**Product**
A small hand-operated laboratory scissor jack: a level platform on folding crossed arms, for the bench.

**Who needs it and why**
Laboratory staff set beakers, baths and stirrers to the height of fixed glassware. They need to raise and lower a filled vessel smoothly with one hand, and trust it to stay there.

**Goals and targets**
- Takes vessels with bases up to 90 mm across.
- Height: 50 mm or less when shut, 135 mm or more when raised.
- Load: 3 kg, centred, at every height, with no permanent set at 1.5 times that.
- Effort: no more than 0.7 N m at the hand control with 3 kg on the platform, at any height.
- Holds its height when the hand lets go, with no second action.
- Platform parallel to the bench within 1 mm in 100 mm at every height, load centred.
- Users will wind it hard against both ends of its travel. A twist of 1.5 N m must do no damage.

**Size and mass**
- No wider than 110 mm. No longer than 180 mm at any height, control included.
- The platform itself is no longer than 110 mm.
- When shut, the control stays at least 4 mm clear of the bench and 4 mm below the platform's top, so that wide vessels can overhang.
- Mass 0.6 kg or less.

**Environment**
- Indoor bench, 5 to 40 °C, with splashes of water, dilute salts and solvents. Wiped clean, never immersed.
- Stands on a flat bench. Nothing else has to fit it.

**Volume and cost**
- 30,000 a year.
- Factory cost of about €10, for a catalogue price near €40.

**Who makes it**
- A maker of small metal goods, with light presses.
- Assembly is by hand at benches with simple fixtures. There is no automatic line.

**Design reasoning**

**What really loads a 3 kg jack**

The vessel puts 30 N on the platform, or 45 N at proof load. Even with the arms only 8.5° above the bench, the lowest they go here, that is 45 N / (2 × tan 8.5°), about 150 N along each, which any steel strip carries. The hand is the harder case. Users will wind 1.5 N m against the stops, and a screw turns that into more than a thousand newtons. So the rated load sets the effort, and the hand sets the strength.

**Reaching 135 mm from under 50 mm**

The pivots sit 10 mm inside each deck's outer face and the feet add 1 mm, so 21 mm of the height is fixed. The links must supply the other 114 mm.

One cross a side would need links over 114 mm long even standing upright, and folded they would overhang a 110 mm platform. Three stacked crosses fit in length, but each stage takes about 11.8 mm when shut, which makes 56 mm in all. Two crosses are the answer.

Links of 74 mm between end holes fit under a 100 mm plate. At 135 mm they stand at 50° and the axles are still 47 mm apart. Links of 60 mm would stand at 72° there, on a base of only 19 mm.

**Where the screw goes**

A screw in the base, pulling the sliding axle, would lie 11 mm above the bench. A 32 mm knob needs 16 mm. It would also need a thrust bearing.

I put the screw at mid-height, through two cross bars that are also the hinge pins between the lower and upper crosses. One half has a right-hand thread and the other a left-hand one. The two thrusts cancel inside the screw, so no collar is needed, and each turn moves the bars 2 mm relative to each other instead of 1 mm.

**Effort against holding**

For a load W and link angle a, the screw pulls 2W/tan a. The worst case is shut, at 8.5°: 60 N / 0.15 = 400 N. With M6 × 1 and a friction angle of 10°, high for a greased thread, the torque is 2 × 400 N × 2.68 mm × tan 13.4° = 0.51 N m. M8 would need 0.67 N m before any pivot friction, so M6 wins.

The lead angle is 3.4°, against at least 6.5° of friction, so the load cannot drive the screw back. A two-start thread would halve the turns, but its 6.8° lead could creep.

**Stops that survive a hand**

At the top, the sliding axles meet the ends of their slots with the links at 55.5°. With 8° of friction, 1.5 N m gives about 1400 N in the screw, or 350 N at each link end if all share it evenly. At 6.5° it would be about 1600 N, so the steels below need a margin.

- **Links:** 350 N × sin 55.5° × 37 mm is 10.7 N m at the middle hole. In a 10 × 1.5 mm outer link with a 5.6 mm hole that makes about 520 MPa. Mild strip would bend, so the links are C45, hardened and tempered after blanking to a yield point that must lie well above this.
- **Cross bars:** 700 N a side at 31.7 mm gives 22 N m at the tapped hole, about 450 MPa in a 12 mm bar. Free-cutting steel yields near 400 MPa. The bars are 42CrMo4, bought quenched and tempered.

At the bottom, the cross bars land on the axle nuts. That gives 43 mm of height on the nuts' flats and 44.5 mm on a corner, with no separate stop to make. Bars of 10 mm, landing on the nuts' flats, would let the parallel links touch first.

**Axles without turned shoulders**

Each axle must hold two links square. Shouldered axles would do it, but the inner and outer links stand in different planes, so two kinds would be needed. The €10 target settles it: one M6 axle with a rolled thread serves all four places, and each link is clamped between standard nuts. Outside the outer links there is 3.7 mm to the rail, so those nuts are 3 mm thin ones.

The axles' plain 4.8 mm ends turn and slide in the rails, so no pivot runs on a thread. The flat faces of the inner links' outer nuts run 0.15 mm from the rails and guide each deck sideways.

**Decks that close around the scissor**

Flanges folded from the plate would save welding. But the 6 mm axle threads cannot pass 4.9 mm openings, so one upright of each deck has to arrive last. Each deck is therefore a flat plate with two angle rails. The feet turn outward, where a straight 13 mm electrode can reach them beside the finished scissor.

Base and top plates are one blank, cut in one stroke. The rails come from progressive dies, one for each hand. The plates are 304 stainless, since vessels would scrape a coating off, and the rails are the same, so that like is welded to like. The sheet is 0.8 mm; 1.5 mm would add about 160 g and bring the jack to 0.67 kg.

**Small parts and bought parts**

The crossings turn on shoulder rivets, cold-headed from C10C wire. The same steel makes the axles and the screw, with rolled threads. All the parts made here except the decks are zinc plated. Nuts, E-clips, rubber feet and the 32 mm star knob are bought.

**Order of assembly**

1. Rivet the eight links into four crosses.
2. Run the bars onto the screw, equally far from its plain band.
3. Fit the front crosses and their clips, then the axles with their inner nuts and front outer nuts, then the back crosses and their clips.
4. Run on the back outer nuts, tighten the axle nuts in pairs where the links stand, and try the scissor.
5. Weld one rail to each plate in a flat jig, and slip these half decks over the axle ends, the top's once the base has both its rails.
6. Add the last rails against a 0.15 mm shim. Weld them with the jack part-raised, so that the sliding axles stand between weld points.
7. Fit the jam nut, the knob with thread locker, and the feet. Grease and run through the stroke.

**Check against the brief**

- **Vessel base 90 mm:** met; the plate is 100 × 100 mm.
- **Height:** met, at most 44.5 mm shut (limit 50) and 143 mm raised (135 needed).
- **3 kg, and 1.5 times that:** met by calculation. Shut, 45 N makes 600 N in the screw and about 190 MPa in the cross bars, which yield near 900 MPa. Across the middle of the plate it gives about 80 MPa (45 N × 74 mm / 4 over 10.7 mm³), and 304 yields above 200 MPa.
- **Effort 0.7 N m:** 0.51 N m calculated without pivot friction; to be tested, also at 5 °C with stiff grease.
- **Holding:** met, 3.4° of lead against 6.5° or more of friction.
- **Level within 1 mm in 100 mm:** 0.7 mm at most by estimate, still to be tested. The slots stop the sliding axles 5 mm short of the plate's middle, 42 mm from the fixed ones, so that a vessel centred by eye still bears between them. That sets the full height, 21 + 2 × √(74² − 42²) = 143 mm. Slots 9 mm longer would give 153.5 mm, but above 21 + 2 × √(74² − 37²) = 149 mm the sliding axles would pass the middle. A centred load would then overhang them and take up the play the other way, for a lean that I estimate at 1.25 to 1.5 mm.
- **1.5 N m at the stops:** to be tested. The links at the upper stop depend on their heat treatment. At 1600 N they reach about 590 MPa, and the axles (400 N × 6.5 mm at the thread root) about 240 MPa, more if the slots share unevenly. That share must be worked out, and both yield points specified above the result.
- **Width and length:** met, 100 mm wide (limit 110) and 155 mm long (limit 180) at full height, where the knob stands out furthest. The platform is 100 mm long (limit 110).
- **Control clearance:** met, 6 mm above the bench and 5 mm below the top at the lowest setting (4 mm needed).
- **Mass:** met, 0.51 kg (limit 0.6).
- **Splashes:** to be tested. The blackened E-clips and the zinc-plated parts will corrode before the stainless decks. The clips must become stainless; the test decides on the zinc.
- **Cost:** not costed. The shared plate blank, the single axle, the rolled threads and the bought parts serve it, but parts, tools and bench time have yet to be priced at 30,000 a year, and the blanking forces compared with the maker's light presses.

Other weak spots are my own trade-offs. The full stroke takes 15.6 turns. Raising is anticlockwise, which tends to unscrew the knob, hence the thread locker. Pressed at each end in turn, the raised top may rock about 1.6°, an estimate to be tested; if it unsettles a vessel, the pins need less than their 0.1 mm of play. The scissor cannot be taken out once the last rails are welded.

design.py (build123d, millimetres) builds the pieces and their assembly, and ends with product, the parts list, where each made piece names the folder of its shop programs. Its other words: bodies: what moves as one, the first standing still; joins: how the copies of a body hold; joints: a tree, each at 0 in the pose drawn; stops: copies that meet at the end of a range; loops: pins that close a linkage; order: each copy with the way it comes from, and how far; show: about six seconds of the product at work; set: formed after fitting; along: threaded on before the wire is fixed; carries: the load of its use; yearly: how many are made in a year; spec: the ratings, loads, sizes and flows of such a product.

FILE: design.py
"""Laboratory scissor jack: two stacked crosses a side, raised by a right- and left-hand screw."""
from math import acos, asin, cos, degrees, radians, sin

from build123d import *


# Standard parts: ISO M6 x 1 thread, ISO 4032 and ISO 4035 nuts, DIN 6799 E-clip 4 and its groove
THREAD, PITCH, TAP_DRILL, LEAD_IN = 6, 1, 5, 0.6
NUT_AF, NUT_H, THIN_NUT_H, NUT_CHAMFER = 10, 5.2, 3, 0.7
CLIP_D, CLIP_T, CLIP_MOUTH = 9, 0.7, 3.3
RELIEF_L, RELIEF_W, RELIEF_ANGLE = 2.6, 1.6, 115  # between the clip's prongs
GROOVE_D, GROOVE_W = 4, 0.75
PAD_D, PAD_TIP_D, PAD_H, PAD_PITCH = 10, 8.4, 1, 84  # self-adhesive rubber feet under the rails
PLAY = 0.1  # of every pin in its punched hole or slot
GAP = 0.15  # between faces that turn or slide on each other
SIDES = (-1, 1)  # front and back

# Cross bars, links and axles
BAR_D, BAR_L, SHOULDER_Y, JOURNAL_D = 12, 72, 30, 5
EDGE, MOUTH_D = 0.4, 8  # chamfers of turned edges and of the tapped hole
LINK_L, LINK_W, LINK_T = 74, 10, 1.5
INNER_Y = SHOULDER_Y + GAP  # inner face of the inner links
OUTER_Y = INNER_Y + LINK_T + GAP
LINK_Y = OUTER_Y + LINK_T / 2
CLIP_Y = OUTER_Y + LINK_T + GAP
AXLE_L, AXLE_END_D = 83, 4.8  # the ends pass through the nuts
AXLE_THREAD_Y = 36.5  # the thread ends short of the rails, which only the nuts' flat faces touch

# Plates and rails
SHEET = 0.8
PLATE, PLATE_R = 100, 7
RAIL_L, RAIL_H, RAIL_R, BEND_R = 98, 16, 2, 0.8
FOOT_W, FOOT_R = 12, 6
RAIL_Y = INNER_Y + LINK_T + NUT_H + GAP  # inner face of the upright: the inner links' outer nuts guide each deck sideways
PIVOT_X, PIVOT_Z = -37, 10  # fixed axle, from the middle of the plate's outer face
SLOT_W, SLOT_FROM, SLOT_TO = AXLE_END_D + PLAY, 5, 37.5  # the sliding axles stop short of the plate's middle, so that a centred load bears between the axles
# Three spot welds a rail, where a straight 13 mm electrode clears the upright and the axles' ends
WELD_FROM, WELD_PITCH, WELD_Y = -45, 43.5, 45
WELD_X = [WELD_FROM + n * WELD_PITCH for n in range(3)]
MARK_D, MARK_DEPTH = 3, 0.15  # left by the electrodes on the outer faces; the sheets are stamped flat and lie flat on each other

# Shoulder rivet
HEAD_D, HEAD_H = 9, 1.5
RIVET_D, RIVET_L = 5.5, LINK_T + 2 * GAP  # the outer link turns on this shoulder
SHANK_D, SHANK_HOLE = 4, 4.1  # in the inner link
TAIL_BORE, TAIL_D, TAIL_H, TAIL_R = 2.6, 6.5, 0.8, 0.7  # hollow tail, rolled over

# Lead screw, from the middle of its plain band. Its two threads are of opposite hand
BAND_L, ROLL_D = 8, THREAD - 0.65 * PITCH  # the band keeps the size from which the threads are rolled
SCREW_TIP, JAM_NUT_AT = 39, 64
SCREW_IN = 8  # length inside the knob
SCREW_TAIL = JAM_NUT_AT + NUT_H + SCREW_IN

# Catalogue star knob 32 with a blind M6 bush, from the face of its hub
KNOB_D, KNOB_H, LOBES, LOBE_R, SCOOP_R, SCOOP_AT = 32, 20, 5, 3.5, 8, 19.3
HUB_D, HUB_H, RIM_R, DRAFT = 17.5, 11.5, 0.8, 1
SEAT_D, SEAT_DEPTH = 13, 0.5  # recess in which the jam nut meets the bush
TAP_DEPTH = 11
KNOB_AT = JAM_NUT_AT + NUT_H - SEAT_DEPTH

ANGLE, KNOB_TURN = 42.5, 41
SPAN, RISE = LINK_L * cos(radians(ANGLE)), LINK_L * sin(radians(ANGLE))
LOW_Z = PAD_H + PIVOT_Z
MID_Z, TOP_Z = LOW_Z + RISE, LOW_Z + 2 * RISE
HEIGHT = TOP_Z + PIVOT_Z
MID_X, SLIDE_X = PIVOT_X + SPAN / 2, PIVOT_X + SPAN
# Shut, the cross bars lie on the axle nuts; raised, the axles meet the ends of the slots
NUT_R = NUT_AF / 2 / cos(radians(30))
SHUT_ANGLE = degrees(asin((BAR_D / 2 + NUT_R) / LINK_L))
SHUT_SPAN = LINK_L * cos(radians(SHUT_ANGLE))
RAISED_SPAN = SLOT_FROM - PLAY / 2 - PIVOT_X
RAISED_ANGLE = degrees(acos(RAISED_SPAN / LINK_L))

ON_BASE = (Align.CENTER, Align.CENTER, Align.MIN)


def make_plate():
    """Base and top, with the outer face at z = 0."""
    with BuildPart() as plate:
        with BuildSketch():
            RectangleRounded(PLATE, PLATE, PLATE_R)
        extrude(amount=SHEET)
        with Locations(*[(x, side * WELD_Y) for x in WELD_X for side in SIDES]):
            Cylinder(MARK_D / 2, MARK_DEPTH, align=ON_BASE, mode=Mode.SUBTRACT)
    return plate.part


def make_rail(hand):
    """Angle rail. The upright's inner face is at y = 0; the foot points to hand * y."""
    with BuildPart() as rail:
        with BuildSketch(Plane.YZ) as section:
            Polygon((0, 0), (FOOT_W, 0), (FOOT_W, SHEET), (SHEET, SHEET), (SHEET, RAIL_H), (0, RAIL_H), align=None)
            fillet(section.vertices().sort_by_distance((SHEET, SHEET))[0], BEND_R)
            fillet(section.vertices().sort_by_distance((0, 0))[0], BEND_R + SHEET)
        extrude(amount=RAIL_L / 2, both=True)
        fillet(rail.edges().filter_by(Axis.Y).group_by(Axis.Z)[-1], RAIL_R)
        fillet(rail.edges().filter_by(Axis.Z).group_by(Axis.Y)[-1], FOOT_R)
        with BuildSketch(Plane.XZ):
            with Locations((PIVOT_X, PIVOT_Z - SHEET)):
                Circle(SLOT_W / 2)
            with Locations(((SLOT_FROM + SLOT_TO) / 2, PIVOT_Z - SHEET)):
                SlotCenterToCenter(SLOT_TO - SLOT_FROM, SLOT_W)
        extrude(amount=-SHEET, mode=Mode.SUBTRACT)
        with Locations(*[(x, WELD_Y - RAIL_Y, SHEET) for x in WELD_X]):
            Hole(MARK_D / 2, MARK_DEPTH)
    return rail.part if hand > 0 else mirror(rail.part, Plane.XZ)


def make_left_rail():
    return make_rail(1)


def make_right_rail():
    return make_rail(-1)


def link_holes(rivet_d):
    """Place and diameter of the holes for axle, rivet and cross bar."""
    return [(-LINK_L / 2, THREAD + PLAY), (0, rivet_d), (LINK_L / 2, JOURNAL_D + PLAY)]


INNER_HOLES, OUTER_HOLES = link_holes(SHANK_HOLE), link_holes(RIVET_D + PLAY)


def make_link(holes):
    with BuildPart() as link:
        with BuildSketch():
            SlotCenterToCenter(LINK_L, LINK_W)
            for x, d in holes:
                with Locations((x, 0)):
                    Circle(d / 2, mode=Mode.SUBTRACT)
        extrude(amount=LINK_T / 2, both=True)
    return link.part


def make_inner_link():
    return make_link(INNER_HOLES)


def make_outer_link():
    return make_link(OUTER_HOLES)


def make_rivet():
    """As set: the head bears at z = 0, and the tail holds the inner link against the shoulder."""
    grip = RIVET_L + LINK_T
    with BuildPart() as rivet:
        Cylinder(HEAD_D / 2, HEAD_H, align=ON_BASE)
        fillet(rivet.edges().sort_by(Axis.Z)[-1], EDGE)
        for d, bottom, length in (RIVET_D, RIVET_L, RIVET_L), (SHANK_D, grip, LINK_T), (TAIL_D, grip + TAIL_H, TAIL_H):
            with Locations((0, 0, -bottom)):
                Cylinder(d / 2, length, align=ON_BASE)
        with Locations((0, 0, -grip - TAIL_H)):
            Cylinder(TAIL_BORE / 2, TAIL_H + EDGE, align=ON_BASE, mode=Mode.SUBTRACT)
        fillet(rivet.edges().group_by(Axis.Z)[0], TAIL_R)
    return rivet.part


def make_cross_bar():
    """Along z, tapped M6 along x: right-hand in the knob bar, left-hand in the far bar."""
    with BuildPart() as bar:
        Cylinder(BAR_D / 2, 2 * SHOULDER_Y)
        chamfer(bar.edges().filter_by(GeomType.CIRCLE), EDGE)
        Cylinder(JOURNAL_D / 2, BAR_L)
        chamfer([bar.edges().sort_by(Axis.Z)[end] for end in (0, -1)], EDGE)
        with BuildSketch(Plane.XZ):
            with Locations(*[(JOURNAL_D / 2, side * (CLIP_Y + GROOVE_W / 2)) for side in (-1, 1)]):
                Rectangle(JOURNAL_D - GROOVE_D, GROOVE_W)
        revolve(axis=Axis.Z, mode=Mode.SUBTRACT)
        with Locations(*[Location((side * BAR_D / 2, 0, 0), (0, side * 90, 0)) for side in SIDES]):
            CounterSinkHole(THREAD / 2, MOUTH_D / 2, BAR_D, counter_sink_angle=90)
    return bar.part


def make_axle():
    """M6 between the rails, with a plain end in each."""
    with BuildPart() as axle:
        Cylinder(THREAD / 2, 2 * AXLE_THREAD_Y)
        chamfer(axle.edges().filter_by(GeomType.CIRCLE), LEAD_IN)
        Cylinder(AXLE_END_D / 2, AXLE_L)
        chamfer([axle.edges().sort_by(Axis.Z)[end] for end in (0, -1)], EDGE)
    return axle.part


def make_lead_screw():
    """Right-hand M6 toward the knob (-z), left-hand M6 beyond the plain band."""
    with BuildPart() as screw:
        for start, end in (-SCREW_TAIL, -BAND_L / 2), (BAND_L / 2, SCREW_TIP):
            with Locations((0, 0, start)):
                Cylinder(THREAD / 2, end - start, align=ON_BASE)
        chamfer([screw.edges().sort_by(Axis.Z)[end] for end in (0, -1)], LEAD_IN)
        Cylinder(ROLL_D / 2, BAND_L)
    return screw.part


def make_knob():
    """Five-lobed star on a round hub; its moulded-in bush is drawn as the thread alone."""
    with BuildPart() as knob:
        with BuildSketch(Plane.XY.offset(HUB_H)) as star:
            Circle(KNOB_D / 2)
            with PolarLocations(SCOOP_AT, LOBES):
                Circle(SCOOP_R, mode=Mode.SUBTRACT)
            fillet(star.vertices(), LOBE_R)
        extrude(amount=KNOB_H - HUB_H)
        draft(knob.faces().filter_by(GeomType.CYLINDER), Plane.XY.offset(HUB_H), DRAFT)
        with BuildSketch(Plane.XY.offset(HUB_H)):
            Circle(HUB_D / 2)
        extrude(amount=-HUB_H, taper=DRAFT)
        for level in 0, HUB_H, KNOB_H:
            fillet(knob.edges().filter_by_position(Axis.Z, level - 0.1, level + 0.1), RIM_R)
        with Locations(Rot(180, 0, 0)):
            CounterBoreHole(THREAD / 2, SEAT_D / 2, SEAT_DEPTH, TAP_DEPTH)
    return knob.part


def make_nut(height):
    with BuildPart() as nut:
        Cylinder(NUT_R, height, align=ON_BASE)
        chamfer(nut.edges().filter_by(GeomType.CIRCLE), NUT_CHAMFER)
        with BuildSketch():
            RegularPolygon(NUT_R, 6)
            Circle(THREAD / 2, mode=Mode.SUBTRACT)
        extrude(amount=height, mode=Mode.INTERSECT)
    return nut.part


def make_rubber_foot():
    with BuildPart() as foot:
        Cone(PAD_TIP_D / 2, PAD_D / 2, PAD_H, align=(Align.CENTER, Align.CENTER, Align.MAX))
    return foot.part


def make_clip():
    """Three prongs in the groove; the mouth opens toward +x."""
    with BuildPart() as clip:
        with BuildSketch():
            Circle(CLIP_D / 2)
            Circle(GROOVE_D / 2, mode=Mode.SUBTRACT)
            Polygon((0, -CLIP_MOUTH / 2), (GROOVE_D / 2, -CLIP_MOUTH / 2), (CLIP_D / 2, -CLIP_D / 3),
                    (CLIP_D / 2, CLIP_D / 3), (GROOVE_D / 2, CLIP_MOUTH / 2), (0, CLIP_MOUTH / 2), align=None, mode=Mode.SUBTRACT)
            with PolarLocations(GROOVE_D / 2, 2, RELIEF_ANGLE, 360 - 2 * RELIEF_ANGLE, endpoint=True):
                SlotOverall(RELIEF_L, RELIEF_W, rotation=90, mode=Mode.SUBTRACT)
        extrude(amount=CLIP_T)
    return clip.part


def across(x, y, z, turn=0):
    """A place with its z axis across the jack, pointing outward, and its x axis `turn` above the bench."""
    return Plane((x, y, z), x_dir=(cos(radians(turn)), 0, sin(radians(turn))), z_dir=(0, 1 if y > 0 else -1, 0)).location


def along(x, way, turn=0):
    """A place on the screw's axis, x from its band, with its z axis pointing to way * x."""
    return Plane((MID_X + x, 0, MID_Z), x_dir=(0, cos(radians(turn)), sin(radians(turn))), z_dir=(way, 0, 0)).location


def copies(name, *numbers):
    return [f"{name}-{n}" for n in numbers]


def turned(span):
    """Degrees of the knob that bring the cross bars this far apart."""
    return (span - SPAN) / (2 * PITCH) * 360


RIVET_Z = (LOW_Z + RISE / 2, TOP_Z - RISE / 2)
# The four axles: x, z and the way their links point. Each link is clamped between two nuts, so nothing turns on a thread:
# the axles' plain ends turn in the rails. Outside an outer link there is room for a thin nut
INNER_AXLES = [(SLIDE_X, LOW_Z, 180 - ANGLE), (PIVOT_X, TOP_Z, -ANGLE)]
OUTER_AXLES = [(PIVOT_X, LOW_Z, ANGLE), (SLIDE_X, TOP_Z, 180 + ANGLE)]
INNER_NUT, OUTER_NUT = 90 + SHUT_ANGLE - ANGLE, 30 - SHUT_ANGLE + ANGLE  # the hexagons stand at any angle; drawn for the tallest shut jack
DECKS = (Location((0, 0, PAD_H)), Location((0, 0, HEIGHT), (180, 0, 0)))

if __name__ == "__main__":
    plate, left_rail, right_rail, foot = make_plate(), make_left_rail(), make_right_rail(), make_rubber_foot()
    inner_link, outer_link, rivet = make_inner_link(), make_outer_link(), make_rivet()
    bar, axle, clip, nut, thin_nut = make_cross_bar(), make_axle(), make_clip(), make_nut(NUT_H), make_nut(THIN_NUT_H)
    assembly = Compound(children=[
        *[deck * plate for deck in DECKS],  # Plate
        *[deck * Pos(0, RAIL_Y, SHEET) * left_rail for deck in DECKS],  # Left rail
        *[deck * Pos(0, -RAIL_Y, SHEET) * right_rail for deck in DECKS],  # Right rail
        *[DECKS[0] * place * foot for place in GridLocations(PAD_PITCH, PAD_PITCH, 2, 2)],  # Rubber foot
        *[across(MID_X, s * (INNER_Y + LINK_T / 2), z, a[2]) * inner_link for z, a in zip(RIVET_Z, INNER_AXLES) for s in SIDES],  # Inner link
        *[across(MID_X, s * LINK_Y, z, a[2]) * outer_link for z, a in zip(RIVET_Z, OUTER_AXLES) for s in SIDES],  # Outer link
        *[across(MID_X, s * CLIP_Y, z) * rivet for z in RIVET_Z for s in SIDES],  # Rivet
        across(PIVOT_X, 0, MID_Z) * bar,  # Knob bar-1
        across(SLIDE_X, 0, MID_Z) * bar,  # Far bar-1
        *[across(x, s * CLIP_Y, MID_Z, a) * clip for x, a in ((PIVOT_X, 180 + ANGLE), (SLIDE_X, ANGLE)) for s in SIDES],  # E-clip
        *[across(x, 0, z) * axle for x, z, _ in INNER_AXLES + OUTER_AXLES],  # Axle
        *[across(x, s * (INNER_Y - NUT_H), z, INNER_NUT) * nut for x, z, _ in INNER_AXLES for s in SIDES],  # Axle nut
        *[across(x, s * (OUTER_Y - NUT_H), z, OUTER_NUT) * nut for x, z, _ in OUTER_AXLES for s in SIDES],  # Axle nut
        *[across(x, s * (INNER_Y + LINK_T), z, INNER_NUT) * nut for x, z, _ in INNER_AXLES for s in SIDES],  # Axle nut
        *[across(x, s * (OUTER_Y + LINK_T), z, OUTER_NUT) * thin_nut for x, z, _ in OUTER_AXLES for s in SIDES],  # Thin nut
        along(0, 1) * make_lead_screw(),  # Lead screw-1
        along(-JAM_NUT_AT, -1, 30) * nut,  # Jam nut-1
        along(-KNOB_AT, -1, KNOB_TURN) * make_knob(),  # Knob-1
    ])

X, Y = [1, 0, 0], [0, 1, 0]
FRONT, CLIP_WAY = [0, -1, 0], [cos(radians(ANGLE)), 0, sin(radians(ANGLE))]
STAINLESS = {"material": "stainless steel 304", "finish": "stainless steel"}
# Links and cross bars bear a hand's full torque against the upper stop, so both are of heat-treated steel
STRIP = {"material": "steel C45", "finish": "zinc steel"}  # hardened and tempered after blanking
WIRE = {"material": "cold-heading steel C10C", "finish": "zinc steel"}
BRIGHT_BAR = {"material": "alloy steel 42CrMo4", "finish": "zinc steel"}  # bought quenched and tempered
RATED = 30  # newtons: 3 kg
HAND_TORQUE = 1.5  # newton metres: all that a hand gives on this knob


def thread(male, start, end, **hand):
    return {"male": male, "d": THREAD, "pitch": PITCH, "from": start, "to": end, **hand}


def hinge(name, on, moves, *at):
    return {"name": name, "type": "hinge", "on": on, "moves": moves, "at": at, "axis": Y}


def pin(first, second, *at):
    return {"between": [first, second], "at": at, "axis": Y}


def put(names, way=None, travel=20):
    return {"put": names, "from": way, "travel": travel} if way else {"put": names}


def cross(n):
    """Two links, riveted."""
    out = [0, SIDES[(n - 1) % 2], 0]
    return {"group": f"cross {n}", "steps": [put([f"Inner link-{n}"]), put([f"Outer link-{n}"], out), put([f"Rivet-{n}"], out)]}


def side(name, lower, upper):
    """Two crosses, laid into each other with their eyes in line."""
    return {"group": name, "steps": [cross(lower), put([f"@cross {lower}"]), cross(upper), put([f"@cross {upper}"], [0, 0, 1], 30)]}


def nutted(n):
    """An axle with its two inner nuts."""
    return {"group": f"axle {n}", "steps": [put([f"Axle-{n}"]), put([f"Axle nut-{2 * n - 1}"], FRONT), put([f"Axle nut-{2 * n}"], Y)]}


def half_deck(name, plate, rail, way):
    """A plate with its back rail, spot-welded in a flat jig."""
    return {"group": name, "steps": [put([plate]), put([rail], way)]}


product = {
    "name": "Laboratory scissor jack",
    "yearly": 30000,
    "pieces": {
        "Plate": {"folder": "plate", **STAINLESS},
        "Left rail": {"folder": "left_rail", **STAINLESS},
        "Right rail": {"folder": "right_rail", **STAINLESS},
        "Inner link": {"folder": "inner_link", **STRIP},
        "Outer link": {"folder": "outer_link", **STRIP},
        "Rivet": {"folder": "rivet", **WIRE, "set": True},
        "Knob bar": {"folder": "knob_bar", **BRIGHT_BAR, "threads": [thread(False, [-BAR_D / 2, 0, 0], [BAR_D / 2, 0, 0])]},
        "Far bar": {"folder": "far_bar", **BRIGHT_BAR, "threads": [thread(False, [-BAR_D / 2, 0, 0], [BAR_D / 2, 0, 0], left=True)]},
        "Axle": {"folder": "axle", **WIRE, "threads": [thread(True, [0, 0, -AXLE_THREAD_Y], [0, 0, AXLE_THREAD_Y])]},
        "Lead screw": {"folder": "lead_screw", **WIRE, "threads": [
            thread(True, [0, 0, -SCREW_TAIL], [0, 0, -BAND_L / 2]), thread(True, [0, 0, BAND_L / 2], [0, 0, SCREW_TIP], left=True)]},
        "Knob": {"bought": "star knob 32 x M6, blind brass bush", "material": "bakelite", "finish": "black plastic", "grams": 13,
                 "threads": [thread(False, [0, 0, SEAT_DEPTH], [0, 0, TAP_DEPTH])]},
        "Axle nut": {"bought": "ISO4032 M6", "finish": "zinc steel"},
        "Thin nut": {"bought": "ISO4035 M6", "finish": "zinc steel"},
        "Jam nut": {"bought": "ISO4032 M6", "finish": "zinc steel"},
        "E-clip": {"bought": "DIN6799 4", "finish": "blackened steel"},
        "Rubber foot": {"bought": f"FOOT {PAD_D}x{PAD_H}", "finish": "black rubber"},
    },
    "bodies": {
        "base": ["Plate-1", "Left rail-1", "Right rail-1"] + copies("Rubber foot", 1, 2, 3, 4),
        # Each axle and the two links that are clamped on it make a stiff frame
        "lower inner links": copies("Inner link", 1, 2) + copies("Rivet", 1, 2) + ["Axle-1"] + copies("Axle nut", 1, 2, 9, 10),
        "upper inner links": copies("Inner link", 3, 4) + copies("Rivet", 3, 4) + ["Axle-2"] + copies("Axle nut", 3, 4, 11, 12),
        "lower outer links": copies("Outer link", 1, 2) + ["Axle-3"] + copies("Axle nut", 5, 6) + copies("Thin nut", 1, 2),
        "upper outer links": copies("Outer link", 3, 4) + ["Axle-4"] + copies("Axle nut", 7, 8) + copies("Thin nut", 3, 4),
        "knob bar": ["Knob bar-1"] + copies("E-clip", 1, 2),
        "far bar": ["Far bar-1"] + copies("E-clip", 3, 4),
        "screw": ["Lead screw-1", "Jam nut-1", "Knob-1"],
        "top": ["Plate-2", "Left rail-2", "Right rail-2"],
    },
    "joins": [
        *[[f"{hand} rail-{n}", f"Plate-{n}", "weld"] for hand in ("Left", "Right") for n in (1, 2)],  # three spot welds each
        *[[f"Rivet-{n}", f"Inner link-{n}", "stake"] for n in (1, 2, 3, 4)],
        *[[f"Rubber foot-{n}", "Plate-1", "glue"] for n in (1, 2, 3, 4)],  # self-adhesive
        ["Knob-1", "Lead screw-1", "glue"],  # thread locker besides the jam nut, as raising tends to unscrew the knob
    ],
    "joints": [
        hinge("base axle", "base", "lower outer links", PIVOT_X, 0, LOW_Z),
        hinge("lower cross", "lower outer links", "lower inner links", MID_X, 0, RIVET_Z[0]),
        hinge("knob bar", "lower inner links", "knob bar", PIVOT_X, 0, MID_Z),
        # Threads, pivots and slots are greased. The threads still lock themselves (lead 3.4 degrees, friction 6.5 or more): that holds the height
        {"name": "knob", "type": "screw", "on": "knob bar", "moves": "screw", "at": [PIVOT_X, 0, MID_Z], "axis": X, "pitch": PITCH,
         "range": [turned(RAISED_SPAN), turned(SHUT_SPAN)]},
        {"name": "left thread", "type": "screw", "on": "screw", "moves": "far bar", "at": [SLIDE_X, 0, MID_Z], "axis": X, "pitch": -PITCH},
        hinge("knee", "knob bar", "upper outer links", PIVOT_X, 0, MID_Z),
        hinge("upper cross", "upper outer links", "upper inner links", MID_X, 0, RIVET_Z[1]),
        hinge("top", "upper inner links", "top", PIVOT_X, 0, TOP_Z),
    ],
    "loops": [
        {**pin("base", "lower inner links", SLIDE_X, 0, LOW_Z), "type": "slot", "along": X},
        {**pin("top", "upper outer links", SLIDE_X, 0, TOP_Z), "type": "slot", "along": X},
        *[pin("lower outer links", "far bar", SLIDE_X, s * LINK_Y, MID_Z) for s in SIDES],
        pin("upper inner links", "far bar", SLIDE_X, 0, MID_Z),
    ],
    "stops": [
        # Raised, both sliding axles meet the ends of all four slots
        {"joint": "knob", "at": turned(RAISED_SPAN), "between": ["Axle-1", "Right rail-1"]},
        # Shut, the bars land on the first nuts that they meet: 44.5 high on a corner, 43 if all lie flat
        {"joint": "knob", "at": turned(SHUT_SPAN), "between": ["Far bar-1", "Axle nut-1"]},
    ],

    "order": [
        # Bars, nuts and knob are screwed on, the bars equally far from the band
        put(["Lead screw-1"]),
        put(["Knob bar-1"], [-1, 0, 0], 65),
        put(["Far bar-1"], X, 25),
        side("front side", 1, 3),
        put(["@front side"], FRONT),
        put(["E-clip-1"], CLIP_WAY, 10),
        put(["E-clip-3"], [-v for v in CLIP_WAY], 10),
        *[step for n in (1, 2, 3, 4) for step in (nutted(n), put([f"@axle {n}"], Y))],
        put(copies("Axle nut", 9, 11) + copies("Thin nut", 1, 3), FRONT),
        side("back side", 2, 4),
        put(["@back side"], Y),
        put(["E-clip-2"], CLIP_WAY, 10),
        put(["E-clip-4"], [-v for v in CLIP_WAY], 10),
        # The bars' shoulders and clips now set the width: the nuts are run up to the links where these stand, and tightened in pairs
        put(copies("Axle nut", 10, 12) + copies("Thin nut", 2, 4), Y),
        # The axles' threads don't pass the slots, so each deck's front rail comes last. The scissor is tried first; then that rail is
        # welded with the jack raised, in a jig, against a shim on the nuts, while the axles hold its openings in line with the back rail's
        half_deck("base", "Plate-1", "Left rail-1", [0, 0, 1]),
        put(["@base"], Y),
        put(["Right rail-1"], FRONT),
        half_deck("top", "Plate-2", "Right rail-2", [0, 0, -1]),
        put(["@top"], Y),
        put(["Left rail-2"], FRONT),
        put(["Jam nut-1"], [-1, 0, 0]),
        put(["Knob-1"], [-1, 0, 0]),
        put(copies("Rubber foot", 1, 2, 3, 4), [0, 0, -1]),
    ],
    "show": [
        {"move": {"knob": turned(RAISED_SPAN)}, "seconds": 1.5},
        {"move": {"knob": turned(SHUT_SPAN)}, "seconds": 3},
        {"move": {"knob": 0}, "seconds": 1.5},
    ],
    "carries": [{"on": ["Plate-2"], "newtons": RATED}],
    "spec": {
        "size": [PLATE / 2 - MID_X + KNOB_AT + KNOB_H, PLATE, HEIGHT], "grams": 510,
        "loads": [{"on": "Plate-2", "newtons": RATED, "way": [0, 0, -1], "at": [0, 0, HEIGHT]},
                  {"joint": "knob", "newton_metres": HAND_TORQUE}],
        # The rated load presses the crosses together hardest when the jack is shut
        "work": [{"drive": "knob", "by": "hand", "out": "lower cross", "travel": 2 * (RAISED_ANGLE - SHUT_ANGLE), "newtons": RATED * SHUT_SPAN}],
    },
}
